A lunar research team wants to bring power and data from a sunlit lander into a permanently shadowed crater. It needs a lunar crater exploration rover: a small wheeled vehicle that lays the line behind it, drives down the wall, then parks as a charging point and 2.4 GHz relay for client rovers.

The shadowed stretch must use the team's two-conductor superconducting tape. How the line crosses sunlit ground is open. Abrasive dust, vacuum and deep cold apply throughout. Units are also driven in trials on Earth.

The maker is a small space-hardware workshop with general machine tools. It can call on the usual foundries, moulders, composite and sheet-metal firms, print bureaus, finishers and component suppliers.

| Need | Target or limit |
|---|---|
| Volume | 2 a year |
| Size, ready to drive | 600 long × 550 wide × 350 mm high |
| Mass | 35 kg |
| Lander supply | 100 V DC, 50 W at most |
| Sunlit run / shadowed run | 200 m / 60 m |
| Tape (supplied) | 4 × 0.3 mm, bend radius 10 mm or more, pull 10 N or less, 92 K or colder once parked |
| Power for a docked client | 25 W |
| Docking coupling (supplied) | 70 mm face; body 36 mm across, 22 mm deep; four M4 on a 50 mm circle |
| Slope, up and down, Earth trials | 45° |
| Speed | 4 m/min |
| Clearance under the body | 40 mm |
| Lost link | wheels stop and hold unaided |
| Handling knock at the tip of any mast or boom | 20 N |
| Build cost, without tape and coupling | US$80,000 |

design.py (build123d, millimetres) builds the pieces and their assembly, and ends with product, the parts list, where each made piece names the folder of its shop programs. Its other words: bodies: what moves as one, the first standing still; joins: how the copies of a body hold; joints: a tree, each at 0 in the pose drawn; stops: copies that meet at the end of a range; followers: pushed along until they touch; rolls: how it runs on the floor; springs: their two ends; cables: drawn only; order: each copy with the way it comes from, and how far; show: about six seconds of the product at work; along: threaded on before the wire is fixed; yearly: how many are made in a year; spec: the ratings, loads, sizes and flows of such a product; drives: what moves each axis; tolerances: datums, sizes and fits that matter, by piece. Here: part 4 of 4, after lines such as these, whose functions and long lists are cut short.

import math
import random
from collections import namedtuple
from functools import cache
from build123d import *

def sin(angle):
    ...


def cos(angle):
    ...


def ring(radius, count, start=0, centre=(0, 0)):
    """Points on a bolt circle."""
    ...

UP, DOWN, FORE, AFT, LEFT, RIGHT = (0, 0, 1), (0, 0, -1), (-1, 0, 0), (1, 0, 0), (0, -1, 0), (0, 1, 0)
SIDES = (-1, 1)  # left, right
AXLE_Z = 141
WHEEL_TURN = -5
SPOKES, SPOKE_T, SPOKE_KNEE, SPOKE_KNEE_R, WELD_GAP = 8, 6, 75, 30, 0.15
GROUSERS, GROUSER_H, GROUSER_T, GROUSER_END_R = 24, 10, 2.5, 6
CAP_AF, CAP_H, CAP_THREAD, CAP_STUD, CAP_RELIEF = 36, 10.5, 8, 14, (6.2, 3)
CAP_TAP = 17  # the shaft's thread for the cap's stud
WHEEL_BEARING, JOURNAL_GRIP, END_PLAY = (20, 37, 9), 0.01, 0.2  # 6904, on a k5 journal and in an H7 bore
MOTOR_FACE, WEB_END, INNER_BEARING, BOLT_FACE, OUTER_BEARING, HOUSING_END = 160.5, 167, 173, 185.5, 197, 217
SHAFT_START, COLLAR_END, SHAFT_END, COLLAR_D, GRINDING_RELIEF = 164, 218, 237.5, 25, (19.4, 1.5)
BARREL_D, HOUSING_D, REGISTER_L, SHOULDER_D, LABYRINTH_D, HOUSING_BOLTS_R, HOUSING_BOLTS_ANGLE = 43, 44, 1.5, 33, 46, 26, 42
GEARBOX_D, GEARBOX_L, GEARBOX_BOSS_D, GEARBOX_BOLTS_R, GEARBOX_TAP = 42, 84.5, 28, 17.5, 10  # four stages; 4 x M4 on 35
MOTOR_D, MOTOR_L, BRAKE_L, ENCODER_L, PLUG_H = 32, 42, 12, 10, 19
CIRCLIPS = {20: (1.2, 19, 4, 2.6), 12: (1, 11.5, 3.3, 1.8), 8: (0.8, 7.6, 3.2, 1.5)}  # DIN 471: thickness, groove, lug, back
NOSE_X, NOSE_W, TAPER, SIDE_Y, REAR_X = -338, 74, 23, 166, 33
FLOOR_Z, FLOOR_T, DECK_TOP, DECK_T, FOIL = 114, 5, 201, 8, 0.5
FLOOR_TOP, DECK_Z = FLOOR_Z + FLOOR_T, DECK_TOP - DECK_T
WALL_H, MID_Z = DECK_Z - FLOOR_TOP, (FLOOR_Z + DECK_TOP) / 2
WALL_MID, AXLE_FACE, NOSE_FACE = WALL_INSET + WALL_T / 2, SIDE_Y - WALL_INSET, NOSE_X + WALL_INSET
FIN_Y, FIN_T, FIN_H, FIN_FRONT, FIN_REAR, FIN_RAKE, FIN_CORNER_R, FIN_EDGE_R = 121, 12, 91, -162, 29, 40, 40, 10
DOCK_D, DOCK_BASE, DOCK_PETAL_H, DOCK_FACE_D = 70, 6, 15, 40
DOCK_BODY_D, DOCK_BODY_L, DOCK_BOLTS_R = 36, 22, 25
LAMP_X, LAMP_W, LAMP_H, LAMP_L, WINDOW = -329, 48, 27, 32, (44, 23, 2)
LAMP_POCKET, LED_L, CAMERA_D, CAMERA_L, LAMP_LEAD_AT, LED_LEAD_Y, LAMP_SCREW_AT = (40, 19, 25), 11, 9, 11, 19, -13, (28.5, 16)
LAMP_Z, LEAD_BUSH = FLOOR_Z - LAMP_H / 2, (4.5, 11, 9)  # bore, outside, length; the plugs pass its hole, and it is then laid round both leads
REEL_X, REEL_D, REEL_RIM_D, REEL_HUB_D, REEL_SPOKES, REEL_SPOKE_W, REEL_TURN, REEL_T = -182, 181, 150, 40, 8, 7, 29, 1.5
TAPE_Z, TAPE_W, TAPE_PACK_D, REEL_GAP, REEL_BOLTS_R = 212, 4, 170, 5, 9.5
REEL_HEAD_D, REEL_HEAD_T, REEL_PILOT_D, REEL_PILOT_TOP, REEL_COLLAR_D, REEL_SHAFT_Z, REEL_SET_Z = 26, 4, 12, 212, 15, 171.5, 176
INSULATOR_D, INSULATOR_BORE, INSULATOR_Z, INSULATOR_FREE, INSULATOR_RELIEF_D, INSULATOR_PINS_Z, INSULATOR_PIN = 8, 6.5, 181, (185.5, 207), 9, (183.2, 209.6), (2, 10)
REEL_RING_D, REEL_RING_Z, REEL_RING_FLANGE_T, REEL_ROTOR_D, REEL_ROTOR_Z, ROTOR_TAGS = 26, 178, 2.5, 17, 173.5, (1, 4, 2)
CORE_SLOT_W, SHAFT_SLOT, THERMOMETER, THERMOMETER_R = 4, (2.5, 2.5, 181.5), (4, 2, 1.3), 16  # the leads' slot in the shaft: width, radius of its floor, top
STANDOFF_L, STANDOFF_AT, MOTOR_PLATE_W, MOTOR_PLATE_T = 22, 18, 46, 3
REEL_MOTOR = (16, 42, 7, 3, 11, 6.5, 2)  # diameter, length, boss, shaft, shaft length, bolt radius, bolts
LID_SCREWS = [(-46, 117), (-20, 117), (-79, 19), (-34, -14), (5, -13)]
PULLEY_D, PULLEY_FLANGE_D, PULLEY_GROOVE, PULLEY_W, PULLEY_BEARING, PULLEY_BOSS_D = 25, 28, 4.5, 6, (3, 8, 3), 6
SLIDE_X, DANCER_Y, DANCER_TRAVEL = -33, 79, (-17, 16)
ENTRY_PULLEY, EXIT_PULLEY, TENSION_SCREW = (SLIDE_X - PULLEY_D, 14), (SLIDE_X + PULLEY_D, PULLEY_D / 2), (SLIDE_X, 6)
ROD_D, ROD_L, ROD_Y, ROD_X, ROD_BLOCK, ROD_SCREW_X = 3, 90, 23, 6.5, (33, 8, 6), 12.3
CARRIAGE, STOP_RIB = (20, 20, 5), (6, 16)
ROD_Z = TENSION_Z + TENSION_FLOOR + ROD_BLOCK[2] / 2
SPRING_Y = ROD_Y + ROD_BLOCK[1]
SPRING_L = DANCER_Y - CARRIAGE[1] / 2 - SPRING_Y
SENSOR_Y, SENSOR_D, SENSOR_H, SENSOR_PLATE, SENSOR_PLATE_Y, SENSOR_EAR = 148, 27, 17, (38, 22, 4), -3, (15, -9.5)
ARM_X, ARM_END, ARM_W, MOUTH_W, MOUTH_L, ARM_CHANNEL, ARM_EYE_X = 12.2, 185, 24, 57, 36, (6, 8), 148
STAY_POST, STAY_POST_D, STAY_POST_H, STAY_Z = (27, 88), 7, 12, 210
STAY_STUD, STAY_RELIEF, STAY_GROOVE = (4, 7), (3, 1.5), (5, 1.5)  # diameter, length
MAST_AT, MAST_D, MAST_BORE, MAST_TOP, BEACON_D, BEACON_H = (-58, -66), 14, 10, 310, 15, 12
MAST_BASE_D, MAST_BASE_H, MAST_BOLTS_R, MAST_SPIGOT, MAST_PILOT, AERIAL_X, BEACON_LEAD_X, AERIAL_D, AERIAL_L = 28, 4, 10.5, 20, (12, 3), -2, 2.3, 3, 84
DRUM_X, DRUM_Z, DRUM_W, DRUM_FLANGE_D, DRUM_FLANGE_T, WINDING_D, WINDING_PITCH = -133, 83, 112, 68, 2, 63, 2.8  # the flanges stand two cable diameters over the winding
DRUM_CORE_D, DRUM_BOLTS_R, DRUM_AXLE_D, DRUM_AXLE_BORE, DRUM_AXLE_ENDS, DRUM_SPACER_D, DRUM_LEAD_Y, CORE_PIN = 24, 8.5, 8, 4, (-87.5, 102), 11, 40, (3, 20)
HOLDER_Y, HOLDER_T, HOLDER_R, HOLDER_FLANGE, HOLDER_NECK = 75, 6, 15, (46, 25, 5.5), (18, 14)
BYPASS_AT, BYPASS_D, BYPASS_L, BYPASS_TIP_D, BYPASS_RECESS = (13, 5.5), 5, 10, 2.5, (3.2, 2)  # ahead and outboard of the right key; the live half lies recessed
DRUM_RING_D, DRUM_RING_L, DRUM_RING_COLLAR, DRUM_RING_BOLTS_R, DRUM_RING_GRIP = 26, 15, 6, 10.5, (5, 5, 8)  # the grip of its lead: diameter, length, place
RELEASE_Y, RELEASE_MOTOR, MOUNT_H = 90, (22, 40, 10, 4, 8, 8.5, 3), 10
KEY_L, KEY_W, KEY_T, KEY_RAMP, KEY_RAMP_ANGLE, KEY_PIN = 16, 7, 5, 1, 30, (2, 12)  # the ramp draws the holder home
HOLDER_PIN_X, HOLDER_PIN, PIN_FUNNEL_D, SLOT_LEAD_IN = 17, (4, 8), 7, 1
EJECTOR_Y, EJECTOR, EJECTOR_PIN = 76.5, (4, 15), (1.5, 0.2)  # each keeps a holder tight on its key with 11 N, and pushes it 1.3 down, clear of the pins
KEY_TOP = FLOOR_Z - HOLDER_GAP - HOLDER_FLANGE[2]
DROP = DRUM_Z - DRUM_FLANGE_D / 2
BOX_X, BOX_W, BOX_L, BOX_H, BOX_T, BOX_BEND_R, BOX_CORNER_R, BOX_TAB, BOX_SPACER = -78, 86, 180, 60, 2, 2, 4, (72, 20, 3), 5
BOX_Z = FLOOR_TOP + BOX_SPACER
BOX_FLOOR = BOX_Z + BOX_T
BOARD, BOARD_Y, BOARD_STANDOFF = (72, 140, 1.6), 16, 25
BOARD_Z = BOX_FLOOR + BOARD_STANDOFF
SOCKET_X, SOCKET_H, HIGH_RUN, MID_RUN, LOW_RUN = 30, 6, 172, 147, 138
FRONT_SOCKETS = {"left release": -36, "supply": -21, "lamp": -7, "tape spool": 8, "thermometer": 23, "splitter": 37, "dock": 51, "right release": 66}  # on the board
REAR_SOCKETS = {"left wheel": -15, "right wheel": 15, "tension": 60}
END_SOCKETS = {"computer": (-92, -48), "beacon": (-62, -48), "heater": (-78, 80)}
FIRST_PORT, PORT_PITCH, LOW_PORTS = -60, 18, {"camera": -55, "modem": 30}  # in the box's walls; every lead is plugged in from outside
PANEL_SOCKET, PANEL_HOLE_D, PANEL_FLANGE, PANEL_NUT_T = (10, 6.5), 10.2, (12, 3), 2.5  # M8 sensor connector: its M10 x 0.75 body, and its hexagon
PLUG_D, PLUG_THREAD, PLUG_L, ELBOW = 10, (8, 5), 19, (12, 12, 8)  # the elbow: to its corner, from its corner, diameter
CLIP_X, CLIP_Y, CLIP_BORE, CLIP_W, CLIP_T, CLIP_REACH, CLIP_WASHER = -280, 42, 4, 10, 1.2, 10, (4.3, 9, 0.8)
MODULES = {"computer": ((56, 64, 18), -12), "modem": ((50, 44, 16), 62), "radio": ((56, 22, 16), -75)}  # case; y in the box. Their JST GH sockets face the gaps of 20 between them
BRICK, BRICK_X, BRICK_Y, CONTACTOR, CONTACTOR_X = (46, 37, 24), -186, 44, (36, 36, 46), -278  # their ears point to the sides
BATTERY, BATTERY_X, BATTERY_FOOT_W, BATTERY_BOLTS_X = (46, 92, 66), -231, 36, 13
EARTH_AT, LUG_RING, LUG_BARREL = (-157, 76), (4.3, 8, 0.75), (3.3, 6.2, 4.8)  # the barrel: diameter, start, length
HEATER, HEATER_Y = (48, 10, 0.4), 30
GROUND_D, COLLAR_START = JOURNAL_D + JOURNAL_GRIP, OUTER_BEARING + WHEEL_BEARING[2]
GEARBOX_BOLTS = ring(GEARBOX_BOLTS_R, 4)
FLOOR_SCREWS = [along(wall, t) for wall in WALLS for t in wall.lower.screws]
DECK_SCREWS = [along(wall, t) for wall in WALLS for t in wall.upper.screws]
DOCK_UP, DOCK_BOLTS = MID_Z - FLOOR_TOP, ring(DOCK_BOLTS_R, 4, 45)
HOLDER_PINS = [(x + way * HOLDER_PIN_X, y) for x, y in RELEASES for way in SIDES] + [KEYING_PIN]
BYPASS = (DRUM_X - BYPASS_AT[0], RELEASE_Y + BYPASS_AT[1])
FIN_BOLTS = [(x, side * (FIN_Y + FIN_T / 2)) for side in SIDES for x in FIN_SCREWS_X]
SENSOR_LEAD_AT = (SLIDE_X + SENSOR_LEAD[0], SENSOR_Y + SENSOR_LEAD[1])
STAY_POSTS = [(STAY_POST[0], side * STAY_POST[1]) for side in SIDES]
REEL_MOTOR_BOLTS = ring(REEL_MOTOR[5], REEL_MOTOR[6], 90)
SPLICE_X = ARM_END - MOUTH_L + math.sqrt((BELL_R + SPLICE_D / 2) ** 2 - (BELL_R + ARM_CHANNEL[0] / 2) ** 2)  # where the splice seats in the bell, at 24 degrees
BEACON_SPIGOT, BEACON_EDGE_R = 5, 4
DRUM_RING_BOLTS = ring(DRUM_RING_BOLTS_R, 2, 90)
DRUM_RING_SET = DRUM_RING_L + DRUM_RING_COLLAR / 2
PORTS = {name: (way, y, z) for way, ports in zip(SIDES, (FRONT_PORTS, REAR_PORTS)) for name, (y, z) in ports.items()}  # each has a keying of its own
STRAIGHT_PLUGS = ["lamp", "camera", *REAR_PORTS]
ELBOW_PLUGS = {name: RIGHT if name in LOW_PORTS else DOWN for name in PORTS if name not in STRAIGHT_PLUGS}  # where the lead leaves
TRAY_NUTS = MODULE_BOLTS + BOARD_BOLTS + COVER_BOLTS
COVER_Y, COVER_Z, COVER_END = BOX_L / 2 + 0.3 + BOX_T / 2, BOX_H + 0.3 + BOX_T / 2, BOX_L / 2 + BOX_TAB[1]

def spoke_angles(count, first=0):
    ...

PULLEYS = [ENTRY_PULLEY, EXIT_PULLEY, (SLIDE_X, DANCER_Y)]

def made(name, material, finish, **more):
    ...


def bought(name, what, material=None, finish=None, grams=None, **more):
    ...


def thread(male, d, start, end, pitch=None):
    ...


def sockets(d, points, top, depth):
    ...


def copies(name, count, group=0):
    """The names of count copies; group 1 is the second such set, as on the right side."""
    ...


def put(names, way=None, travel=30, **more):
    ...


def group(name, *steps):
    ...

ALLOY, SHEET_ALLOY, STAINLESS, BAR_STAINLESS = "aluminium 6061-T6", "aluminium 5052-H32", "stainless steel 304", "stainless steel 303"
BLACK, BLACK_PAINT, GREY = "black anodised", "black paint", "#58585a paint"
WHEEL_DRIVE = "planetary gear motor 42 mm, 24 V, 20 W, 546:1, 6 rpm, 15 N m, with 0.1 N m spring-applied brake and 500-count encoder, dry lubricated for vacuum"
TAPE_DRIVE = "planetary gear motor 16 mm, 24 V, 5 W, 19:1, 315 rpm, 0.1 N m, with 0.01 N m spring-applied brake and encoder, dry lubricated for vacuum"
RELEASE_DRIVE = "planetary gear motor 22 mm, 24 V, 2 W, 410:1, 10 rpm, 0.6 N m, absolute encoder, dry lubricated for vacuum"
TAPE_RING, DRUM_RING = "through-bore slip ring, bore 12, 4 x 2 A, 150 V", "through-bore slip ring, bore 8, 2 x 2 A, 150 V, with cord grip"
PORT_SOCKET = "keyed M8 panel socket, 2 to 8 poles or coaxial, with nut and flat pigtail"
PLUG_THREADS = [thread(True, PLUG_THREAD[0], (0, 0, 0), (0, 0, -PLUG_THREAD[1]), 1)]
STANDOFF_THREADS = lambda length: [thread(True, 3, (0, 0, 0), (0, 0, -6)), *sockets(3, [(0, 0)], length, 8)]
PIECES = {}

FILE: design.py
for entry in [
    # The frame is of one metal, so that it shrinks as one. 304 leads little heat up to the tape; its weight lies ahead of the axle, and holds the nose down against the drives
    *[made(name, STAINLESS, "stainless steel") for name in ("Floor", "Flank", "Axle wall", "Rear wall", "Nose wall")],
    made("Deck", STAINLESS, "stainless steel", threads=sockets(4, STAY_POSTS, DECK_T, DECK_T)),
    *[made(f"{side} blanket", "PET", "gold", flexible=True) for side in ("Deck", "Belly", "Wall", "Side", "Axle", "Nose")],
    made("Left fin", ALLOY, BLACK), made("Right fin", ALLOY, BLACK),
    made("Hub", ALLOY, GREY), *[made(name, SHEET_ALLOY, GREY) for name in ("Spoke", "Rim", "Grouser")],
    made("Hub cap", BAR_STAINLESS, GREY, threads=[thread(True, CAP_THREAD, (0, 0, -CAP_RELIEF[1]), (0, 0, -CAP_STUD))]),
    made("Wheel shaft", BAR_STAINLESS, "stainless steel", threads=sockets(CAP_THREAD, [(0, 0)], SHAFT_END, CAP_TAP)),
    *[made(name, BAR_STAINLESS, "stainless steel") for name in ("Bearing housing", "Motor flange", "Tape shaft", "Tape bearing housing", "Release key", "Key spindle", "Release mount")],
    made("Felt ring", "felt", "grey felt"),
    made("Lamp housing", ALLOY, BLACK), made("Lamp window", "acrylic", "clear"), made("Ski post", BAR_STAINLESS, BLACK_PAINT), made("Ski", "PA12", "black plastic"),
    made("Tape flange", "aluminium 7075-T6", "anodised aluminium"), made("Tape core", ALLOY, "aluminium"), made("Motor plate", ALLOY, "aluminium"),
    made("Spool head", ALLOY, "aluminium"), made("Spool insulator", "phenolic laminate", "beige plastic"),
    made("Tension housing", ALLOY, BLACK), made("Tension lid", ALLOY, BLACK), made("Rod block", ALLOY, "aluminium"), made("Carriage", ALLOY, "dark grey paint"),
    made("Pulley", ALLOY, "aluminium"), made("Tension spring", STAINLESS, "stainless steel"), made("Guide arm", "PA12", "black plastic"), made("Tape splice", "PA12", "#1c7c24 plastic"),
    made("Stay post", BAR_STAINLESS, "stainless steel", threads=[thread(True, STAY_STUD[0], (0, 0, -STAY_RELIEF[1]), (0, 0, -STAY_STUD[1]))]),
    made("Mast base", ALLOY, BLACK), made("Mast tube", "phenolic laminate", "black plastic"), made("Beacon lens", "acrylic", "#e0102c plastic"),
    # What is dropped is of steel: its weight is the tape's anchor
    made("Copper spool core", BAR_STAINLESS, "stainless steel"), made("Copper spool axle", STAINLESS, "stainless steel"), made("Copper spool flange", STAINLESS, "stainless steel"),
    made("Axle spacer", BAR_STAINLESS, "stainless steel"), made("Holder", BAR_STAINLESS, BLACK_PAINT),
    made("Box tray", STAINLESS, BLACK_PAINT), made("Box cover", STAINLESS, BLACK_PAINT), made("Control board", "FR4", "green"),  # steel shields the modules from radiation; black, it sheds their 10 W in vacuum
    bought("Wheel gearbox", WHEEL_DRIVE, "steel", "steel", 520, threads=sockets(4, GEARBOX_BOLTS, 0, GEARBOX_TAP)), bought("Wheel gearbox output", WHEEL_DRIVE, "stainless steel 420", "steel", 40),
    bought("Wheel motor", WHEEL_DRIVE, "steel", "blackened steel", 175), bought("Wheel brake", WHEEL_DRIVE, "steel", "zinc steel", 55), bought("Wheel encoder", WHEEL_DRIVE, "PA6-GF30", "black plastic", 14),
    bought("Wheel bearing outer ring", "ball bearing 6904 ZZ 20 x 37 x 9, stainless, dry lubricated", "stainless steel 420", "steel", 25),
    bought("Wheel bearing inner ring", "ball bearing 6904 ZZ 20 x 37 x 9, stainless, dry lubricated", "stainless steel 420", "steel", 12),
    *[bought(f"{name} bearing {part} ring", f"ball bearing {size}, stainless, dry lubricated, C4 play", "stainless steel 420", "steel", grams)  # the wide play takes up the shrinking of their seats
      for name, size, weights in (("Tape", "6901 ZZ 12 x 24 x 6", (7.5, 3.5)), ("Pulley", "MR83 ZZ 3 x 8 x 3", (0.5, 0.2))) for part, grams in zip(("outer", "inner"), weights)],
    bought("Shaft seal", "rotary shaft seal 25 x 37 x 7, spring-loaded PTFE lip", "rubber FKM", "black rubber", 8),
    bought("Hub key", "parallel key DIN6885 A 6 x 6 x 16, stainless", "stainless steel 316", "steel", 4.2),
    *[bought(name, f"shaft circlip DIN 471 {d} x {CIRCLIPS[d][0]}, groove {CIRCLIPS[d][1]} x {CIRCLIPS[d][0] + 0.1:.1f}, stainless", "stainless spring steel 301", "steel", grams, flexible=True)
      for name, d, grams in (("Wheel circlip", 20, 1.3), ("Tape circlip", 12, 0.5), ("Axle circlip", 8, 0.16))],
    bought("Dock", "androgynous four-petal docking coupling with motor latch, 100 V 40 A", "aluminium 7075-T6", "polished aluminium", 260, threads=sockets(4, DOCK_BOLTS, DOCK_BASE + 1, DOCK_BASE + 1)),
    bought("LED module", "LED lamp module 24 V 3 W, two reflectors, aluminium body", "aluminium 6061-T6", "chrome", 16), bought("Camera", "USB camera head 9 mm, 5 V 0.5 W", "aluminium 6061-T6", "black plastic", 3),
    # Each conductor slides in a wrap of its own, and so is strained 0.24% on a pulley.
    bought("Superconducting tape", "two-channel REBCO tape 4 x 0.3, two copper-plated conductors of 0.06 in polyimide wraps, least bend radius 10, 75 A at 92 K, 71 m", "stainless steel 304", "gold", 375),
    bought("Copper tether", "coaxial copper cable 1.1 mm, 0.24 and 0.22 mm2, fluoropolymer jacket, 250 m, 38 ohm loop", "copper", "#b0202a plastic", 1270),
    bought("Tape slip ring stator", TAPE_RING, "aluminium 6061-T6", "#2030c0 plastic", 22), bought("Tape slip ring rotor", TAPE_RING, "brass C360", "brass", 12),
    bought("Copper slip ring stator", DRUM_RING, "aluminium 6061-T6", "#1c7c24 plastic", 22, threads=sockets(2.5, DRUM_RING_BOLTS, 6, 6)),
    bought("Copper slip ring rotor", DRUM_RING, "brass C360", "#1c7c24 plastic", 12, threads=[thread(False, 3, (7.5, 0, DRUM_RING_SET), (DRUM_AXLE_D / 2, 0, DRUM_RING_SET))]),
    bought("Tape motor", TAPE_DRIVE, "steel", "steel", 47, threads=sockets(2, REEL_MOTOR_BOLTS, 0, 4)), bought("Tape motor shaft", TAPE_DRIVE, "stainless steel 420", "steel", 1),
    bought("Tape brake", TAPE_DRIVE, "steel", "steel", 10),
    bought("Release motor", RELEASE_DRIVE, "steel", "steel", 78, threads=sockets(2, ring(*RELEASE_MOTOR[5:], 90), 0, 4)), bought("Release motor shaft", RELEASE_DRIVE, "stainless steel 420", "steel", 1.5),
    bought("Tension sensor", "sealed draw-wire potentiometer 75 mm, 0.6 N, 10k linear", "aluminium 6061-T6", "aluminium", 25), bought("Thermometer", "Pt1000 chip thermometer", "ceramic", "white plastic", 0.04),
    bought("Wire ferrule", "crimp ferrule 1.4 x 5 for 0.5 wire, stainless", STAINLESS, "stainless steel", 0.05), bought("Wire sleeve", "PTFE sleeve, bore 2, outside 3, 14 long", "PTFE", "white plastic", 0.12),
    bought("Antenna", "sleeve dipole antenna 2.4 GHz", "brass C360", "brass", 4), bought("Beacon LED", "LED 5", finish="red"),
    bought("Holder bush", "dry-running polymer collar bearing, bore 8, outside 10, length 5.5", "filled pa6 with solid lubricant", "dark grey plastic", 0.37),
    bought("Key bush", "dry-running polymer collar bearing, bore 6, outside 8, length 4", "filled pa6 with solid lubricant", "dark grey plastic", 0.22),
    bought("Ejector", "spring plunger M4 x 15, pin, slot, stainless, dry, 4 to 12 N, pressed 1.3 of 1.5 mm stroke", BAR_STAINLESS, "stainless steel", 1, threads=[thread(True, EJECTOR[0], (0, 0, 0), (0, 0, EJECTOR[1]))]),
    bought("Drag washer", "multi-turn wave spring 12 x 9, free height 8.7, 20 N at 3", "stainless spring steel 301", "steel", 0.5),
    bought("Drag shim", "shim ring 8 x 14 x 0.5, steel, DIN 988", "steel strip, cold rolled", "steel", 0.41),
    bought("Bypass plunger", "two-pole coaxial spring contact in a PEEK sleeve 5 mm, 150 V 2 A, pressed 1 of 2 mm stroke", "PEEK", "beige plastic", 0.7),
    bought("Bypass target", "two-pole coaxial contact target, recessed in a PEEK sleeve 5 mm, touch-proof, 150 V 2 A", "PEEK", "beige plastic", 0.4),
    *[bought(name, "ISO2338 {}x{}".format(*size)) for name, size in (("Holder pin", HOLDER_PIN), ("Insulator pin", INSULATOR_PIN), ("Core pin", CORE_PIN), ("Key pin", KEY_PIN))],
    bought("Guide rod", f"ground stainless shaft {ROD_D} h6 x {ROD_L}", "stainless steel 420", "steel", 4.9),
    bought("Motor standoff", f"hexagon standoff M3 x {STANDOFF_L}, male-female, 5.5 across flats, stainless", STAINLESS, "stainless steel", 4.5, threads=STANDOFF_THREADS(STANDOFF_L)),
    bought("Board standoff", f"hexagon standoff M3 x {BOARD_STANDOFF}, male-female, 5.5 across flats, stainless", STAINLESS, "stainless steel", 5, threads=STANDOFF_THREADS(BOARD_STANDOFF)),
    bought("Arm sleeve", "round spacer M3 x 19, bore 3.2, outside 5, stainless", STAINLESS, "stainless steel", 1.7), bought("Arm washer", "large washer DIN 9021 M3, 3.2 x 9 x 0.8, stainless", STAINLESS, "stainless steel", 0.35),
    bought("Tray nut", "CLINCH M3", "stainless steel 17-4PH", "stainless steel", 0.33),  # the hardened kind, for stainless sheet to 90 HRB
    bought("Cable clip", "nylon P-clip 4 mm, 10 wide, M4, black", "PA6", "black plastic", 0.55, flexible=True),
    bought("Earth lug", "crimp ring terminal M4, bare, 0.5-1.5 mm2", "copper, tinned", "tin", 0.56),
    *[bought(name, "round spacer M3 x 5, bore 3.2, outside 6, PEEK", "PEEK", "beige plastic", 0.13) for name in ("Box spacer", "Battery spacer")],
    bought("Panel socket", PORT_SOCKET, "brass, nickel plated", "nickel", 4.5,
           threads=[thread(True, PANEL_SOCKET[0], (0, 0, 0), (0, 0, -PANEL_SOCKET[1]), 0.75), thread(False, PLUG_THREAD[0], (0, 0, PANEL_FLANGE[1]), (0, 0, PANEL_FLANGE[1] - PLUG_THREAD[1] - 1), 1)]),
    bought("Panel nut", "panel nut M10 x 0.75, 12 across flats", "brass, nickel plated", "nickel", 1, threads=[thread(False, PANEL_SOCKET[0], (0, 0, 0), (0, 0, PANEL_NUT_T), 0.75)]),
    *[bought(f"{kind} plug", f"keyed M8 cable plug, {kind.lower()}, with coupling screw", "PA6-GF30", "black plastic", 6, threads=PLUG_THREADS) for kind in ("Straight", "Elbow")],
    bought("Lead bush", "split silicone cable bush, bore 4.5, outside 11, 9 long", "silicone", "black rubber", 0.8),
    bought("Lead sleeve", "silicone cable sleeve, bore 2, outside 3, 3.5 long", "silicone", "black rubber", 0.016),
    bought("Mast sleeve", "silicone cable sleeve, bore 2, outside 3, 27 long", "silicone", "black rubber", 0.12),
    bought("Computer", "single-board computer in a heat sink case, 5 V 3 W", "aluminium 6061-T6", "dark grey paint", 110), bought("Modem", "VDSL2 modem module, 5 V 2 W", "aluminium 6061-T6", "blue paint", 60),
    bought("Radio", "full-duplex 2.4 GHz radio module, 5 V 1.5 W, with antenna socket", "aluminium 6061-T6", "red paint", 30), bought("Heater", "polyimide foil heater 24 V 3 W with thermostat and thermal fuse", "PET", "orange plastic", 1),
    bought("Converter", "isolated DC converter 36 to 110 V in, limited to 0.5 A, 24 V 1.5 A out, fused", "aluminium 6061-T6", BLACK, 105),
    bought("Battery", "lithium-ion battery 6S1P 21700, 21.6 V 5 Ah, 108 Wh, 10 A, in an insulated case, with protection, balancer, thermistor, arming switch and 2 W heater with thermostat", "aluminium 6061-T6", "white paint", 600),
    bought("Splitter", "power and data splitter, 100 V 40 A, with bypass relay and 1 A fuse", "aluminium 6061-T6", "grey paint", 130),
    bought("Dock contactor", "sealed DC contactor 100 V 50 A, coil 24 V 1.5 W", "PBT-GF30 V0", "black plastic", 130),
    *[bought(name, what) for what, names in {
        "ISO10642 M4x12": ["Floor screw"], "ISO10642 M4x16": ["Deck screw"], "ISO10642 M4x10": ["Post screw"], "ISO10642 M3x12": ["Lamp screw", "Rod block screw"],
        "ISO10642 M2.5x8": ["Lid screw"], "ISO10642 M2.5x10": ["Slip ring screw"], "ISO10642 M2.5x12": ["Tape flange screw"], "ISO10642 M2x6": ["Tape motor screw"], "ISO10642 M2x18": ["Release motor screw"],
        "ISO4762 M5x25": ["Ski screw"], "ISO4762 M4x30": ["Housing screw"], "ISO4762 M4x16": ["Fin screw"], "ISO4762 M4x14": ["Dock screw", "Gearbox screw"],
        "ISO4762 M3x12": ["Tape housing screw", "Box screw", "Battery screw"], "ISO4762 M3x8": ["Motor plate screw"],
        "ISO7380 M4x8": ["Clip screw"], "ISO7380 M4x6": ["Earth screw"], "ISO7380 M3x25": ["Arm screw"], "ISO7380 M3x10": ["Mast screw"], "ISO7380 M3x6": ["Board screw", "Power module screw"],
        "ISO7380 M3x8": ["Tension housing screw", "Pulley screw", "Sensor screw", "Copper flange screw", "Cover screw", "Module screw"], "ISO7089 M4": ["Clip washer"],
        "DIN137 M5": ["Ski spring washer"], "DIN137 M4": ["Earth spring washer"],
        "DIN137 M3": ["Battery spring washer", "Box spring washer", "Cover spring washer", "Module spring washer", "Power module spring washer", "Sensor spring washer"],
        "ISO4026 M3x8": ["Tape set screw"], "ISO4026 M3x4": ["Slip ring set screw", "Key set screw"], "ISO4026 M2x2.5": ["Ferrule set screw"]}.items() for name in names],
]:
    PIECES.update(entry)

HANDS = list(zip(("left", "right"), (1, 2), SIDES))  # name, copy number, side
BODIES = {
    "frame": ["Floor-1"],
    **{f"{hand} wheel": [f"{name}-{n}" for name in ("Hub", "Rim", "Hub cap", "Wheel shaft", "Hub key", "Wheel circlip", "Wheel gearbox output")]
       + copies("Spoke", SPOKES, n - 1) + copies("Grouser", GROUSERS, n - 1) + copies("Wheel bearing inner ring", 2, n - 1) for hand, n, _ in HANDS},
    "tape spool": ["Tape shaft-1", "Tape core-1", "Superconducting tape-1", "Tape circlip-1", "Tape slip ring rotor-1", "Tape motor shaft-1", "Tape set screw-1", "Spool insulator-1", "Spool head-1", "Thermometer-1",
                   *copies("Insulator pin", 2), *copies("Tape flange", 2), *copies("Tape flange screw", 4), *copies("Tape bearing inner ring", 2)],
    "carriage": ["Carriage-1", "Pulley bearing inner ring-3", "Pulley screw-3", "Wire ferrule-1", "Ferrule set screw-1"],
    **{name: [f"Pulley-{n}", f"Pulley bearing outer ring-{n}"] for n, name in enumerate(("entry pulley", "exit pulley", "dancer pulley"), 1)},
    **{f"{hand} key": [f"{name}-{n}" for name in ("Release key", "Key pin", "Key spindle", "Key set screw", "Release motor shaft")] for hand, n, _ in HANDS},
    "cradle": [*copies("Holder", 2), *copies("Holder bush", 2), "Copper slip ring stator-1", *copies("Slip ring screw", 2), "Bypass target-1"],
    "copper spool": ["Copper spool core-1", "Copper spool axle-1", "Core pin-1", "Copper tether-1", "Drag washer-1", "Axle circlip-1", "Copper slip ring rotor-1", "Slip ring set screw-1", "Lead sleeve-1",
                     *copies("Copper spool flange", 2), *copies("Copper flange screw", 6), *copies("Axle spacer", 2), *copies("Drag shim", 2)],
}

JOINS = [
    *[[spoke, f"{other}-{n}", "weld"] for _, n, _ in HANDS for spoke in copies("Spoke", SPOKES, n - 1) for other in ("Hub", "Rim")],  # TIG fillets
    *[[grouser, f"Rim-{n}", "weld"] for _, n, _ in HANDS for grouser in copies("Grouser", GROUSERS, n - 1)],
    *[[inner, f"Wheel shaft-{n}", "press"] for _, n, _ in HANDS for inner in copies("Wheel bearing inner ring", 2, n - 1)],
    *[[f"Shaft seal-{n}", f"Bearing housing-{n}", "press"] for _, n, _ in HANDS], *[[f"Felt ring-{n}", f"Shaft seal-{n}", "glue"] for _, n, _ in HANDS],
    *[[f"Pulley bearing outer ring-{n}", f"Pulley-{n}", "glue"] for n in (1, 2, 3)], *[[rod, block, "glue"] for rod in copies("Guide rod", 2) for block in copies("Rod block", 2)],  # retaining compound
    *[[f"Holder bush-{n}", f"Holder-{n}", "press"] for _, n, _ in HANDS], *[[part, "Floor-1", "press"] for part in copies("Holder pin", len(HOLDER_PINS)) + copies("Key bush", 2)],
    *[[f"Key pin-{n}", f"Release key-{n}", "press"] for _, n, _ in HANDS], ["Core pin-1", "Copper spool core-1", "press"],
    *[join for n, end in ((1, "Tape shaft-1"), (2, "Spool head-1")) for join in (["Spool insulator-1", end, "glue"], [f"Insulator pin-{n}", end, "press"])],  # epoxy
    *[[flange, "Tape core-1", "glue"] for flange in copies("Tape flange", 2)],  # epoxy, so that the wound spool comes off as one
    ["Superconducting tape-1", "Tape core-1", "linked"], *[[nut, "Box tray-1", "press"] for nut in copies("Tray nut", len(TRAY_NUTS))],
    ["Tape splice-1", "Guide arm-1", "rests"],  # it is fast to the tape, which draws it into the bell; it leaves with the tape
    ["Lead bush-1", "Floor-1", "glue"], ["Lead sleeve-1", "Copper spool axle-1", "glue"], ["Mast sleeve-1", "Mast base-1", "glue"],  # silicone adhesive
    *[[a, b, "glue"] for a, b in (("Lamp window-1", "Lamp housing-1"), ("LED module-1", "Lamp housing-1"), ("Camera-1", "LED module-1"), ("Mast tube-1", "Mast base-1"), ("Antenna-1", "Mast base-1"),
                                  ("Beacon lens-1", "Mast tube-1"), ("Beacon LED-1", "Beacon lens-1"), ("Thermometer-1", "Tape flange-1"), ("Heater-1", "Box tray-1"),
                                  ("Bypass plunger-1", "Floor-1"), ("Bypass target-1", "Holder-2"))],  # epoxy; silicone at window and lens
    ["Deck blanket-1", "Deck-1", "glue"], ["Belly blanket-1", "Floor-1", "glue"],
    *[[f"Axle blanket-{n}", f"Bearing housing-{n}", "glue"] for _, n, _ in HANDS],
    *[[panel, plate, "glue"] for panel in (*copies("Wall blanket", 3), *copies("Side blanket", 2), "Nose blanket-1") for plate in ("Deck-1", "Floor-1")],
]

JOINTS = [
    *[{"name": f"{hand} wheel", "type": "hinge", "on": "frame", "moves": f"{hand} wheel", "at": [0, side * OUTER_BEARING, AXLE_Z], "axis": LEFT} for hand, _, side in HANDS],
    {"name": "tape spool", "type": "hinge", "on": "frame", "moves": "tape spool", "at": [REEL_X, 0, DECK_Z], "axis": UP},
    {"name": "tension", "type": "slide", "on": "frame", "moves": "carriage", "at": [SLIDE_X, DANCER_Y, ROD_Z], "axis": RIGHT, "range": DANCER_TRAVEL, "holds_by": "load"},
    *[{"name": name, "type": "hinge", "on": on, "moves": name, "at": [*place, TAPE_Z], "axis": UP}
      for name, on, place in zip(("entry pulley", "exit pulley", "dancer pulley"), ("frame", "frame", "carriage"), PULLEYS)],
    *[{"name": f"{hand} release", "type": "hinge", "on": "frame", "moves": f"{hand} key", "at": [DRUM_X, side * RELEASE_Y, FLOOR_Z], "axis": UP, "range": [0, 90]} for hand, _, side in HANDS],
    {"name": "drop", "type": "slide", "on": "frame", "moves": "cradle", "at": [DRUM_X, 0, KEY_TOP], "axis": DOWN, "range": [0, DROP], "after": {"left release": 90, "right release": 90},
     "comes_out": True},
    {"name": "copper spool", "type": "hinge", "on": "cradle", "moves": "copper spool", "at": [DRUM_X, 0, DRUM_Z], "axis": LEFT},
]


def cable(d, finish, corners, start="frame", end=None, bend=3.3):
    """A cable along straight runs, its corners rounded to bend diameters; its last point may lie on another body."""
    points, through = [Vector(*p) for p in corners], []
    ways = [(b - a).normalized() for a, b in zip(points, points[1:])]
    through.append((points[0], ways[0]))
    for corner, before, after in zip(points[1:-1], ways, ways[1:]):
        reach = bend * d * math.tan(math.radians(before.get_angle(after)) / 2)
        through += [(corner - before * reach, before), (corner + after * reach, after)]
    through.append((points[-1], ways[-1]))
    through = [a for a, b in zip(through, through[1:]) if (a[0] - b[0]).length > 1] + through[-1:]
    bodies = [start] * (len(through) - 1) + [end or start]
    return {"d": d, "finish": finish, "through": [[body, [round(v, 2) for v in point], [round(v, 3) for v in way]] for body, (point, way) in zip(bodies, through)]}


SOCKET_TOP, BRICK_TOP, PLUG_TOP = BOARD_Z + BOARD[2] + SOCKET_H, FLOOR_TOP + BRICK[2], AXLE_Z + PLUG_H
BRICK_FRONT, BRICK_REAR, BRICK_IN, BRICK_OUT = BRICK_X - BRICK[1] / 2, BRICK_X + BRICK[1] / 2, BRICK_Y - BRICK[0] / 2, BRICK_Y + BRICK[0] / 2
BATTERY_REAR, DOCK_REAR, LAMP_REAR, LAMP_LEAD_X = BATTERY_X + BATTERY[0] / 2, NOSE_FACE + DOCK_BODY_L, LAMP_X + WINDOW[2] + LED_L, LAMP_X + LAMP_LEAD_AT
MODULE_ENDS = {name: [y + way * size[1] / 2 for way in SIDES] for name, (size, y) in MODULES.items()}
CLIP_Z, LUG_Z = FLOOR_TOP + CLIP_T + CLIP_BORE / 2, FLOOR_TOP + LUG_BARREL[0] / 2
ELBOW_X, DECK_GAP_Z = BOX_X - BOX_W / 2 - PANEL_FLANGE[1] - ELBOW[0], (BOX_Z + COVER_Z + BOX_T / 2 + DECK_Z) / 2
TAPE_RUN = 42  # heading of the tape from the full spool to the entry pulley


def to_elbow(name, z=MID_RUN, start=-150):
    """Rearward at that height, and up into an elbow plug."""
    return [(start, PORTS[name][1], z), (ELBOW_X, PORTS[name][1], z), (ELBOW_X, PORTS[name][1], HIGH_RUN - ELBOW[1])]


def to_plug(name, run):
    """Along a straight plug's axis for that run, into its end."""
    way, y, z = PORTS[name]
    return [(BOX_X + way * (BOX_W / 2 + PANEL_FLANGE[1] + PLUG_L + out), y, z) for out in (run, 0)]


def behind(name):
    """Where the pigtail leaves a panel socket."""
    way, y, z = PORTS[name]
    return (BOX_X + way * (BOX_W / 2 - PANEL_SOCKET[1]), y, z)


def pigtail(name, x, y):
    """From a panel socket to its JST socket on the board."""
    return cable(1.2, "grey rubber", [behind(name), (x, PORTS[name][1], HIGH_RUN), *[(x, y, SOCKET_TOP + 4)] * (y != PORTS[name][1]), (x, y, SOCKET_TOP)])


def through_clip(side, aside=0):
    """Rearward along a flank, through its clip, and up over the battery's foot."""
    return [*[(CLIP_X + run * cos(TAPER), side * (CLIP_Y + run * sin(TAPER) + aside), CLIP_Z) for run in (-7, 8)], (-250, side * (52 + aside), 134)]


def on_pulley(body, centre, angle, turn):
    """Where the tape lies on a pulley, running anticlockwise (1) or clockwise (-1)."""
    radius = PULLEY_D / 2 + 0.2
    return [body, [round(centre[0] + radius * cos(angle), 2), round(centre[1] + radius * sin(angle), 2), TAPE_Z], [round(-turn * sin(angle), 3), round(turn * cos(angle), 3), 0]]


def on_reel(radius, z, aside=0):
    return (REEL_X + radius * cos(REEL_TURN) - aside * sin(REEL_TURN), radius * sin(REEL_TURN) + aside * cos(REEL_TURN), z)


def down_the_shaft(aside=0):
    """From the core down the insulator, past its pins, and along the shaft's slot to the rotor's tags."""
    tags_z = REEL_ROTOR_Z - ROTOR_TAGS[2] / 2
    return [on_reel(r, z, aside) for r, z in ((-2.6, TAPE_Z + 1.3), (-2.6, INSULATOR_Z), (-4, REEL_SET_Z + 1), (-4, tags_z), (ROTOR_TAGS[0] - REEL_ROTOR_D / 2, tags_z))]


# Rails: line, 100 V 0.5 A from the lander (50 W, and limited there), of which 40 W at 81 V arrive through the copper tether and its slip ring.
#   Until the drop it goes on through the bypass contact and its relay to the splitter; the relay opens first, so that the plunger is dead. Then it goes through tape and tape slip ring.
#   The cold tape bears 75 A and the dock 40 A; slip rings and leads are sized for the line's current, which is all that the lander gives. Parked, the rover takes 10 W and passes on 29 W.
#   The line's return is bonded to the chassis at one point, the earth lug beside the splitter. Dock rail: splitter (fuse), contactor, dock.
#   24 V: the converter gives 36 W at most, and floats the battery (75 Wh at 4 V a cell), which gives the peaks; then the board's 5 A fuse.
#   The rover takes 20 W besides its wheels: 30 W in all on the Moon, 70 W (2.9 A, for two hours) at the wheels' rated torque, 92 W (3.8 A) at their peak.
#   5 V 2 A: U1 on the board, which also lights the beacon.
# Stop: the rover has no button. Relay K1 (switch Q1) cuts the wheels' rail, and so closes both brakes, when the link or the tension limit fails, or the tilt sensor U10 finds the nose rising.
#   The watchdog U8 resets a controller that hangs: then K1 drops, all bridges rest and the tape's brake closes too. A resistor charges the wheels' rail before K1 closes.
# Wheel motors (1.05 A, 1.5 A peak), brakes and encoders: bridges U2 and U3, switch Q2, eight cores. Tape motor, brake and encoder: U4 and Q3, eight cores.
#   Release motors and their encoders: U5 and U6, five cores. Tension sensor, and thermometer (through the slip ring): analogue inputs of the controller U7.
#   Lamp, heater: Q4, Q5. Contactor coil and bypass relay: Q6 and Q7, four cores to the splitter. Dock latch (Q8) and status: four cores. The register U9 sets Q3 to Q8.
#   The computer takes 5 V and a serial line from the board, and feeds camera, modem and radio.
# The six leads that come from the deck have loops of 150: they are plugged into the shut box and the splitter before it is lowered; they are drawn taut
CABLES = [
    *[cable(3.5, "black rubber", [(0, REAR_SOCKETS[f"{hand} wheel"], PLUG_TOP), *to_plug(f"{hand} wheel", 13)]) for hand, _, _ in HANDS],
    cable(2, "grey rubber", [(*SENSOR_LEAD_AT, DECK_TOP), (*SENSOR_LEAD_AT, HIGH_RUN), (0, FIN_Y, HIGH_RUN), *to_plug("tension", 13)]),
    *[cable(2.5, "black rubber", [(DRUM_X - RELEASE_MOTOR[0] / 2, side * RELEASE_Y, 165), (-156, side * RELEASE_Y, 165), *to_elbow(f"{hand} release", start=-156)]) for hand, _, side in HANDS],
    cable(2.5, "black rubber", [(REEL_X + REEL_MOTOR[0] / 2, 0, 130), (-164, 0, 130), *to_elbow("tape spool", 130)]),
    cable(3, "red rubber", [(BRICK_X - 8, -30, BRICK_TOP), (BRICK_X - 8, -30, 160), (BATTERY_REAR, -30, 160)]),
    cable(3, "red rubber", to_elbow("supply", start=BATTERY_REAR)),
    cable(1.5, "white rubber", [(REEL_X + REEL_RING_D / 2, 0, REEL_RING_Z + 4), (-152, 0, REEL_RING_Z + 4), *to_elbow("thermometer", start=-152)]),
    cable(2, "blue rubber", [(BRICK_REAR, PORTS["splitter"][1], LOW_RUN), (-158, PORTS["splitter"][1], LOW_RUN), *to_elbow("splitter", 150, -147)]),
    cable(2, "blue rubber", [(BRICK_X - 9, 58, BRICK_TOP), (BRICK_X - 9, 58, 160), (-245, 56, 160), (CONTACTOR_X + 8, 36, 160), (CONTACTOR_X + 8, CONTACTOR[0] / 2, 160)]),
    cable(3, "grey rubber", [(DOCK_REAR, 11, 148), (-303, 11, 148), (-303, 30, 130), *through_clip(1), (-225, 52, MID_RUN), *to_elbow("dock", start=-160)]),
    cable(1.8, "yellow rubber", [(LAMP_REAR, LED_LEAD_Y, LAMP_Z), (LAMP_LEAD_X, LED_LEAD_Y, LAMP_Z), (LAMP_LEAD_X, -1.2, LAMP_Z + 5), (LAMP_LEAD_X, -1.2, 126), (-302, -28, 126), *through_clip(-1, -1),
                                 (-206, -51, 153), (-175, -40, HIGH_RUN), *to_plug("lamp", 9)]),
    cable(1.8, "black rubber", [(LAMP_REAR, 0, LAMP_Z), (LAMP_LEAD_X, 0, LAMP_Z), (LAMP_LEAD_X, 1, 130), (-304, -30, 130), *through_clip(-1, 1), (-206, -73, LOW_RUN), (-164, -73, LOW_RUN), *to_plug("camera", 9)]),
    cable(2, "red rubber", [(*BYPASS, FLOOR_Z + BYPASS_L), (*BYPASS, 132), (BRICK_X + 12, 82, 132), (BRICK_X + 12, BRICK_OUT, 132)]),
    cable(1.5, "red rubber", [(*BYPASS, KEY_TOP), (*BYPASS, KEY_TOP - 7), (DRUM_X - DRUM_RING_D / 2 * cos(50), RELEASE_Y, DRUM_Z + DRUM_RING_D / 2 * sin(50))], "cradle"),
    cable(1.7, "green rubber", [(EARTH_AT[0], EARTH_AT[1] - LUG_BARREL[1], LUG_Z), (EARTH_AT[0], 58, LUG_Z), (BRICK_REAR, 58, LUG_Z + 3)]),
    cable(2, "blue rubber", [(BRICK_REAR, 52, LOW_RUN), (ELBOW_X, 52, LOW_RUN), (ELBOW_X, LOW_PORTS["modem"] + ELBOW[1], LOW_RUN)]),
    cable(5, "blue rubber", [*[(REEL_X, y, REEL_RING_Z + 2.5) for y in (REEL_RING_D / 2, 36)], (REEL_X, 36, BRICK_TOP)]),
    cable(3, "red rubber", [(BRICK_X - 12, BRICK_IN, LOW_RUN), (BRICK_X - 12, -BRICK_IN, LOW_RUN)]),
    cable(5, "orange rubber", [(BRICK_FRONT, 57, LOW_RUN), (-245, 57, LOW_RUN), (CONTACTOR_X, 38, LOW_RUN), (CONTACTOR_X, CONTACTOR[0] / 2, LOW_RUN)]),
    cable(5, "orange rubber", [(CONTACTOR_X - CONTACTOR[1] / 2, 0, MID_Z), (DOCK_REAR, 0, MID_Z)]),
    cable(1.8, "black rubber", [(MAST_AT[0] + AERIAL_X, MAST_AT[1], DECK_TOP), (MAST_AT[0] + AERIAL_X, MAST_AT[1], DECK_GAP_Z - 1), (-5, MAST_AT[1], DECK_GAP_Z - 1), *to_plug("aerial", 8)]),
    cable(1.2, "red rubber", [(MAST_AT[0] + 1, MAST_AT[1], MAST_TOP - BEACON_H - BEACON_SPIGOT - 5), (MAST_AT[0] + 1, MAST_AT[1], 284), (MAST_AT[0] + BEACON_LEAD_X, MAST_AT[1], 276),
                              (MAST_AT[0] + BEACON_LEAD_X, MAST_AT[1], DECK_GAP_Z + 1), (-5, PORTS["beacon"][1], DECK_GAP_Z + 1), *to_plug("beacon", 8)]),
    # inside the box
    *[pigtail(name, BOX_X + way * SOCKET_X, y) for way, row in zip(SIDES, (FRONT_SOCKETS, REAR_SOCKETS)) for name, y in row.items()], pigtail("beacon", *END_SOCKETS["beacon"]),
    cable(1.8, "black rubber", [behind("aerial"), (*MAST_AT, HIGH_RUN), (MAST_AT[0], MODULES["radio"][1], BOX_FLOOR + MODULES["radio"][0][2])]),
    cable(1.2, "black rubber", [behind("camera"), (-100, LOW_PORTS["camera"], LOW_RUN), (-100, MODULE_ENDS["computer"][0], LOW_RUN)]),
    cable(1.2, "blue rubber", [behind("modem"), (-97, LOW_PORTS["modem"], LOW_RUN), (-97, MODULE_ENDS["modem"][0], LOW_RUN)]),
    cable(1.2, "grey rubber", [(*END_SOCKETS["computer"], SOCKET_TOP), (*END_SOCKETS["computer"], 166), (END_SOCKETS["computer"][0], -58, 166), (END_SOCKETS["computer"][0], -58, LOW_RUN),
                               (END_SOCKETS["computer"][0], MODULE_ENDS["computer"][0], LOW_RUN)]),
    *[cable(1.2, "blue rubber", [(BOX_X - 4, a, LOW_RUN), (BOX_X - 4, (a + b) / 2, LOW_RUN), (BOX_X + 18, (a + b) / 2, LOW_RUN), (BOX_X + 18, b, LOW_RUN)])
      for a, b in ((MODULE_ENDS["computer"][1], MODULE_ENDS["modem"][0]), (MODULE_ENDS["computer"][0], MODULE_ENDS["radio"][1]))],
    cable(1.2, "white rubber", [(*END_SOCKETS["heater"], SOCKET_TOP), (*END_SOCKETS["heater"], 166), (BOX_X, 88.5, 166), (BOX_X, 88.5, 145), (BOX_X - 10, HEATER_Y, 145), (BOX_X - 10, HEATER_Y, BOX_FLOOR + HEATER[2])]),
    # on the spools
    cable(1, "blue rubber", [on_reel(REEL_HUB_D / 2, TAPE_Z + 1.3), *down_the_shaft()], "tape spool"),
    cable(0.4, "white rubber", [on_reel(THERMOMETER_R - THERMOMETER[0] / 2, TAPE_Z - 2, 0.8), on_reel(11, TAPE_Z - 2, 0.8), on_reel(8, TAPE_Z + 1.3, 0.8), *down_the_shaft(0.8)], "tape spool"),
    cable(1, "red rubber", [(DRUM_X - DRUM_CORE_D / 2, DRUM_LEAD_Y, DRUM_Z), (DRUM_X, DRUM_LEAD_Y, DRUM_Z), (DRUM_X, DRUM_AXLE_ENDS[1] + 5, DRUM_Z), (DRUM_X, DRUM_AXLE_ENDS[1] + 5, DRUM_Z + 6.7),
                            (DRUM_X, DRUM_AXLE_ENDS[1], DRUM_Z + 6.7)], "copper spool"),
    {"d": 0.3, "finish": "gold", "through": [  # the tape, from its spool round the three pulleys to the splice
        ["frame", [round(REEL_X + TAPE_PACK_D / 2 * sin(TAPE_RUN), 2), round(-TAPE_PACK_D / 2 * cos(TAPE_RUN), 2), TAPE_Z], [round(cos(TAPE_RUN), 3), round(sin(TAPE_RUN), 3), 0]],
        on_pulley("frame", ENTRY_PULLEY, TAPE_RUN - 90, 1), on_pulley("frame", ENTRY_PULLEY, 0, 1), *[on_pulley("carriage", PULLEYS[2], a, -1) for a in (180, 135, 90, 45, 0)],
        *[on_pulley("frame", EXIT_PULLEY, a, 1) for a in (180, 225, 270)], ["frame", [round(SPLICE_X, 2), 0, TAPE_Z], AFT]]},
    {"d": 1.5, "finish": "green rubber", "through": [  # its lead: a slack loop from the splice to the copper spool's slip ring
        ["frame", [round(SPLICE_X, 2), 0, TAPE_Z], AFT], ["frame", [ARM_END - 4, 0, TAPE_Z], AFT], ["frame", [ARM_END + 10, 8, TAPE_Z - 22], DOWN], ["frame", [120, 70, 112], [-0.8, 0.4, -0.4]], ["frame", [-30, 104, 80], FORE],
        ["cradle", [DRUM_X + DRUM_RING_D / 2 + DRUM_RING_GRIP[1], HOLDER_Y + HOLDER_T + DRUM_RING_GRIP[2], DRUM_Z], FORE]]},
    {"d": 1.1, "finish": "red rubber", "through": [  # the copper tether, on its way to the lander
        ["cradle", [DRUM_X, 0, DRUM_Z - WINDING_D / 2 - 0.6], AFT], ["frame", [40, 0, 12], [1, 0, -0.2]], ["frame", [ARM_END, 0, 1], AFT]]},

    cable(0.5, "steel", [(SLIDE_X, SENSOR_Y - SENSOR_D / 2, ROD_Z), (SLIDE_X, DANCER_Y + CARRIAGE[1] / 2, ROD_Z)], end="carriage"),  # the sensor's draw wire
    *[cable(0.8, "steel", [(x + 2.5, y - side * 1.5, STAY_Z), (ARM_EYE_X - 3, side * (ARM_W / 2 + 4.5), STAY_Z)]) for side, (x, y) in zip(SIDES, STAY_POSTS)],  # stays of the guide arm
]


def wheel_drive_steps(hand, n, side):
    out, into = (0, side, 0), (0, -side, 0)
    inner, outer = ([f"Wheel bearing {r} ring-{k}" for r in ("outer", "inner")] for k in (2 * n - 1, 2 * n))
    return [group(f"{hand} shaft", put(f"Wheel shaft-{n}"), put(outer, into, 50)),
            group(f"{hand} cartridge", put(f"Bearing housing-{n}"), put(f"@{hand} shaft", out, 60), put(inner, into, 20), put(f"Wheel circlip-{n}", into, 10),
                  put(f"Shaft seal-{n}", out, 35), put(f"Felt ring-{n}", out, 30)),
            group(f"{hand} drive", put([f"Wheel {name}-{n}" for name in ("gearbox", "gearbox output", "motor", "brake", "encoder")]), put(f"Motor flange-{n}", out, 30),
                  put(copies("Gearbox screw", 4, n - 1), out, 25), put(f"@{hand} cartridge", out, 30)),
            put(f"@{hand} drive", out, 165), put(copies("Housing screw", 4, n - 1), out, 35)]


def wheel_steps(hand, n, side):
    out, radial = (0, side, 0), lambda a: (round(cos(a), 4), 0, round(sin(a), 4))
    return [group(f"{hand} wheel", put(f"Hub-{n}"), *[put(name, radial(a), 10) for name, a in zip(copies("Spoke", SPOKES, n - 1), spoke_angles(SPOKES))], put(f"Rim-{n}", out, 100),
                  *[put(name, radial(a), 10) for name, a in zip(copies("Grouser", GROUSERS, n - 1), spoke_angles(GROUSERS, 0.5))]),
            put(f"Hub key-{n}", radial(WHEEL_TURN), 10), put(f"@{hand} wheel", out, 100), put(f"Hub cap-{n}", out, 25)]


def pulley_steps(n):
    return [group(f"pulley {n}", put(f"Pulley-{n}"), put([f"Pulley bearing {r} ring-{n}" for r in ("outer", "inner")], DOWN, 10)), put(f"@pulley {n}", UP, 20), put(f"Pulley screw-{n}", UP, 20)]


def release_steps(hand, n):
    return [group(f"{hand} release", put(f"Release mount-{n}"), put([f"Release motor-{n}", f"Release motor shaft-{n}"], UP, 15), put(f"Key spindle-{n}", DOWN, 15)),
            put(f"@{hand} release", UP, 25), put(copies("Release motor screw", 3, n - 1), DOWN, 25), put(f"Key set screw-{n}", LEFT, 12)]


def at_ports(name, ports, wall):
    """The copies on the front (-1) or the rear (1) wall, of a piece that has one for each of those ports."""
    return [copy for copy, port in zip(copies(name, len(ports)), ports) if PORTS[port][0] == wall]


REEL_RADIAL, REEL_ACROSS = [(round(cos(a), 4), round(sin(a), 4), 0) for a in (REEL_TURN, REEL_TURN + 90)]
ORDER = [
    put("Floor-1"), put(copies("Holder pin", len(HOLDER_PINS)), DOWN, 15), put("Bypass plunger-1", UP, 12), put(copies("Key bush", 2), UP, 12),
    *[put(copies(name, 2), UP, 12) for name in ("Cable clip", "Clip washer", "Clip screw")], *[put(f"Earth {name}-1", UP, 12) for name in ("lug", "spring washer", "screw")],
    *[step for hand, n, _ in HANDS for step in release_steps(hand, n)], put(copies("Ejector", 2), UP, 18),
    group("lamp insert", put("LED module-1"), put("Camera-1", AFT, 20)), group("lamp", put("Lamp housing-1"), put("@lamp insert", FORE, 20), put("Lamp window-1", FORE, 10)),
    put("Ski post-1", DOWN, 10), put(copies("Post screw", 4), UP, 15),
    put(["Converter-1", "Splitter-1", "Dock contactor-1"], UP, 20), put(copies("Power module spring washer", 6), UP, 55), put(copies("Power module screw", 6), UP, 55),
    group("nose", put("Nose wall-1"), put("Dock-1", FORE, 30), put(copies("Dock screw", 4), AFT, 20)), put("@nose", UP, 20),
    put(copies("Flank", 2), UP, 20), put("Axle wall-1", UP, 20), put("Axle wall-2", UP, 20), put("Rear wall-1", UP, 20), put(copies("Floor screw", len(FLOOR_SCREWS)), DOWN, 15),
    put("@lamp", DOWN, 10), put(copies("Lamp screw", 2), UP, 15), put("Lead bush-1", UP, 12),
    *[step for hand in HANDS for step in wheel_drive_steps(*hand)],
    group("box", put("Box tray-1"), put(copies("Tray nut", len(TRAY_NUTS)), DOWN, 10),
          *[put(at_ports(name, PORTS, wall), (way * wall, 0, 0), 10) for wall in SIDES for name, way in (("Panel socket", 1), ("Panel nut", -1))],
          put(["Heater-1", "Computer-1", "Modem-1", "Radio-1"], UP, 65), put(copies("Module spring washer", 6), UP, 30), put(copies("Module screw", 6), UP, 30),
          put(copies("Board standoff", 4), UP, 20), put("Control board-1", UP, 40), put(copies("Board screw", 4), UP, 15)),
    put(copies("Box spacer", 4), UP, 10), put("@box", UP, 80), put(copies("Box spring washer", 4), UP, 15), put(copies("Box screw", 4), UP, 20),
    put("Box cover-1", UP, 70), put(copies("Cover spring washer", 2), UP, 70), put(copies("Cover screw", 2), UP, 70),
    put(copies("Battery spacer", 4), UP, 10), put("Battery-1", UP, 80), put(copies("Battery spring washer", 4), UP, 15), put(copies("Battery screw", 4), UP, 20),
    group("tape shaft", put("Tape shaft-1"), put("Spool insulator-1", UP, 25), put("Spool head-1", UP, 12), put(copies("Insulator pin", 2), REEL_ACROSS, 12)),
    group("tape drive", put("Tape bearing housing-1"), *[put([f"Tape bearing {r} ring-{n}" for r in ("outer", "inner")], DOWN, 20) for n in (2, 1)], put("@tape shaft", UP, 40), put("Tape circlip-1", DOWN, 25)),
    group("tape motor", put("Motor plate-1"), put(["Tape motor-1", "Tape motor shaft-1", "Tape brake-1"], DOWN, 20), put(copies("Tape motor screw", 2), UP, 15)),
    group("beacon", put("Beacon lens-1"), put("Beacon LED-1", DOWN, 15)),
    group("mast", put("Mast base-1"), put("Mast sleeve-1", UP, 30), put("Antenna-1", UP, 30), put("Mast tube-1", UP, 85), put("@beacon", UP, 15)),
    group("slide", put("Rod block-1"), put(copies("Guide rod", 2), RIGHT, 12), put(copies("Tension spring", 2), RIGHT, 90), put("Carriage-1", RIGHT, 50), put("Rod block-2", RIGHT, 12)),
    group("deck", put("Deck-1"), put("@tape drive", DOWN, 25), put(["Tape slip ring stator-1", "Tape slip ring rotor-1"], DOWN, 25), put(copies("Tape housing screw", 4), DOWN, 25),
          put(copies("Motor standoff", 4), DOWN, 10), put("@tape motor", DOWN, 20), put(copies("Motor plate screw", 4), DOWN, 15), put("Tape set screw-1", REEL_RADIAL, 12),
          put(["Left fin-1", "Right fin-1"], UP, 10), put(copies("Fin screw", len(FIN_BOLTS)), DOWN, 20), put("@mast", UP, 15), put(copies("Mast screw", 3), UP, 15),
          put("Tension housing-1", UP, 20), put("Tension housing screw-1", UP, 25), put("@slide", UP, 20), put(copies("Rod block screw", 4), UP, 25),
          put("Wire sleeve-1", RIGHT, 15), put("Wire ferrule-1", RIGHT, 55), put("Ferrule set screw-1", UP, 15),
          put("Tension sensor-1", RIGHT, 10), put(copies("Sensor spring washer", 2), UP, 20), put(copies("Sensor screw", 2), UP, 25)),
    *[put(at_ports("Straight plug", STRAIGHT_PLUGS, wall), (wall, 0, 0), 8) for wall in SIDES], put(copies("Elbow plug", len(ELBOW_PLUGS)), FORE, 8),
    put("@deck", UP, 90), put(copies("Deck screw", len(DECK_SCREWS)), UP, 20),
    put("Deck blanket-1", UP, 120), put("Belly blanket-1", DOWN, 110),
    *[put(f"Wall blanket-{n}", (-round(sin(TAPER), 4), side * round(cos(TAPER), 4), 0), 10) for _, n, side in HANDS],
    *[put(f"{name} blanket-{n}", (0, side, 0), 80) for name in ("Side", "Axle") for _, n, side in HANDS],
    put("Wall blanket-3", AFT, 10), put("Nose blanket-1", FORE, 30), put("Ski-1", DOWN, 30), put("Ski spring washer-1", RIGHT, 25), put("Ski screw-1", RIGHT, 50),
    put("Guide arm-1", UP, 25), *[put(copies(f"Arm {name}", 4), UP, 30) for name in ("sleeve", "washer", "screw")], put(copies("Stay post", 2), UP, 12),
    *[step for n in (1, 2, 3) for step in pulley_steps(n)],
    group("tape spool", put("Tape flange-1"), put("Tape core-1", UP, 10), put("Thermometer-1", UP, 10), put("Tape flange-2", UP, 10), put("Superconducting tape-1", in_place="wound")),
    put("@tape spool", UP, 10), put(copies("Tape flange screw", 4), UP, 15), put("Tape splice-1", AFT, 30), put("Tension lid-1", UP, 10), put(copies("Lid screw", len(LID_SCREWS)), UP, 12),
    group("left holder", put("Holder-1"), put("Holder bush-1", RIGHT, 10)),
    group("right holder", put("Holder-2"), put("Holder bush-2", LEFT, 10), put("Bypass target-1", UP, 10),
          put(["Copper slip ring stator-1", "Copper slip ring rotor-1"], RIGHT, 25), put(copies("Slip ring screw", 2), LEFT, 15)),
    group("copper spool", put("Copper spool core-1"), put("Copper spool axle-1", RIGHT, 150), put("Core pin-1", FORE, 25), put("Lead sleeve-1", FORE, 12),
          *[step for _, n, side in HANDS for step in (put(f"Copper spool flange-{n}", (0, side, 0), 50), put(copies("Copper flange screw", 3, n - 1), (0, side, 0), 12), put(f"Axle spacer-{n}", (0, side, 0), 50))],
          put("Copper tether-1", in_place="wound"), put("@left holder", LEFT, 20), *[put(name, LEFT, 25) for name in ("Drag shim-1", "Drag washer-1", "Drag shim-2", "Axle circlip-1")],
          put("@right holder", RIGHT, 35), put("Slip ring set screw-1", FORE, 10)),
    put("@copper spool", DOWN, 20),
    *[step for _, n, side in HANDS for step in (put(f"Release key-{n}", path=[[0, 0, -KEY_T - 1], [0, side * 25, 0]]), put(f"Key pin-{n}", (0, side, 0), 18))],
    *[step for hand in HANDS for step in wheel_steps(*hand)],
]

product = {
    "name": "Tethered lunar crater rover robot",
    "yearly": 2,
    "pieces": PIECES,
    "bodies": BODIES,
    "joins": JOINS,
    "joints": JOINTS,
    "stops": [{"joint": "tension", "at": DANCER_TRAVEL[0], "between": ["Carriage-1", "Tension housing-1"]}, {"joint": "tension", "at": DANCER_TRAVEL[1], "between": ["Carriage-1", "Rod block-2"]}],
    "followers": [{"joint": "drop", "between": ["Holder-1", "Release key-1"], "toward": 1}],
    "springs": [{"copy": f"Tension spring-{n}", "from": ["frame", [SLIDE_X + way * ROD_X, SPRING_Y, ROD_Z]], "to": ["carriage", [SLIDE_X + way * ROD_X, SPRING_Y + SPRING_L, ROD_Z]]} for _, n, way in HANDS],
    "drives": [*[{"joint": f"{hand} wheel", "by": [f"Wheel gearbox-{n}", f"Wheel gearbox output-{n}"], "rated": 15, "peak": 22, "speed": 36, "brake": True} for hand, n, _ in HANDS],
               {"joint": "tape spool", "by": ["Tape motor-1", "Tape motor shaft-1"], "rated": 0.1, "peak": 0.14, "speed": 1890, "brake": True},
               *[{"joint": f"{hand} release", "by": [f"Release motor-{n}", f"Release motor shaft-{n}"], "rated": 0.6, "peak": 0.9, "speed": 60} for hand, n, _ in HANDS]],
    "rolls": {"along": FORE, "wheels": [[f"{hand} wheel", *copies("Grouser", GROUSERS, n - 1)] for hand, n, _ in HANDS]},
    "cables": CABLES,
    "order": ORDER,
    "show": [{"light": True, "seconds": 0.4},
             {"move": {"roll": 300, "copper spool": 510}, "seconds": 2.2},
             {"move": {"left release": 90, "right release": 90}, "seconds": 0.9},
             {"move": {"tape spool": 200, "tension": -12, "entry pulley": 1340, "dancer pulley": -1395, "exit pulley": 1450}, "seconds": 1.3},
             {"move": {"tape spool": 400, "tension": 8, "entry pulley": 2680, "dancer pulley": -2645, "exit pulley": 2610}, "seconds": 1.3}],
    "tolerances": {"Wheel shaft": {"general": "ISO 2768-mK", "datums": [[11.5, 0, COLLAR_START], [0, GROUND_D / 2, OUTER_BEARING + 4]],
                                   "features": [{"at": [0, GROUND_D / 2, OUTER_BEARING + 4], "size": "h5", "ra": 0.4}, {"at": [0, COLLAR_D / 2, COLLAR_START + 4], "size": "h8", "ra": 0.4}]},
                   "Bearing housing": {"general": "ISO 2768-mK", "datums": [[0, HOUSING_BOLTS_R, INNER_BEARING], [0, WHEEL_BEARING[1] / 2, INNER_BEARING + 4]],
                                       "features": [{"at": [0, WHEEL_BEARING[1] / 2, y + 4], "size": "H7", "position": 0.03} for y in (INNER_BEARING, OUTER_BEARING)]}},
    "spec": {"size": [540, 500, 310], "grams": 30000, "volts": 100, "watts": 50, "hot": {"Heater-1": 30}},
}
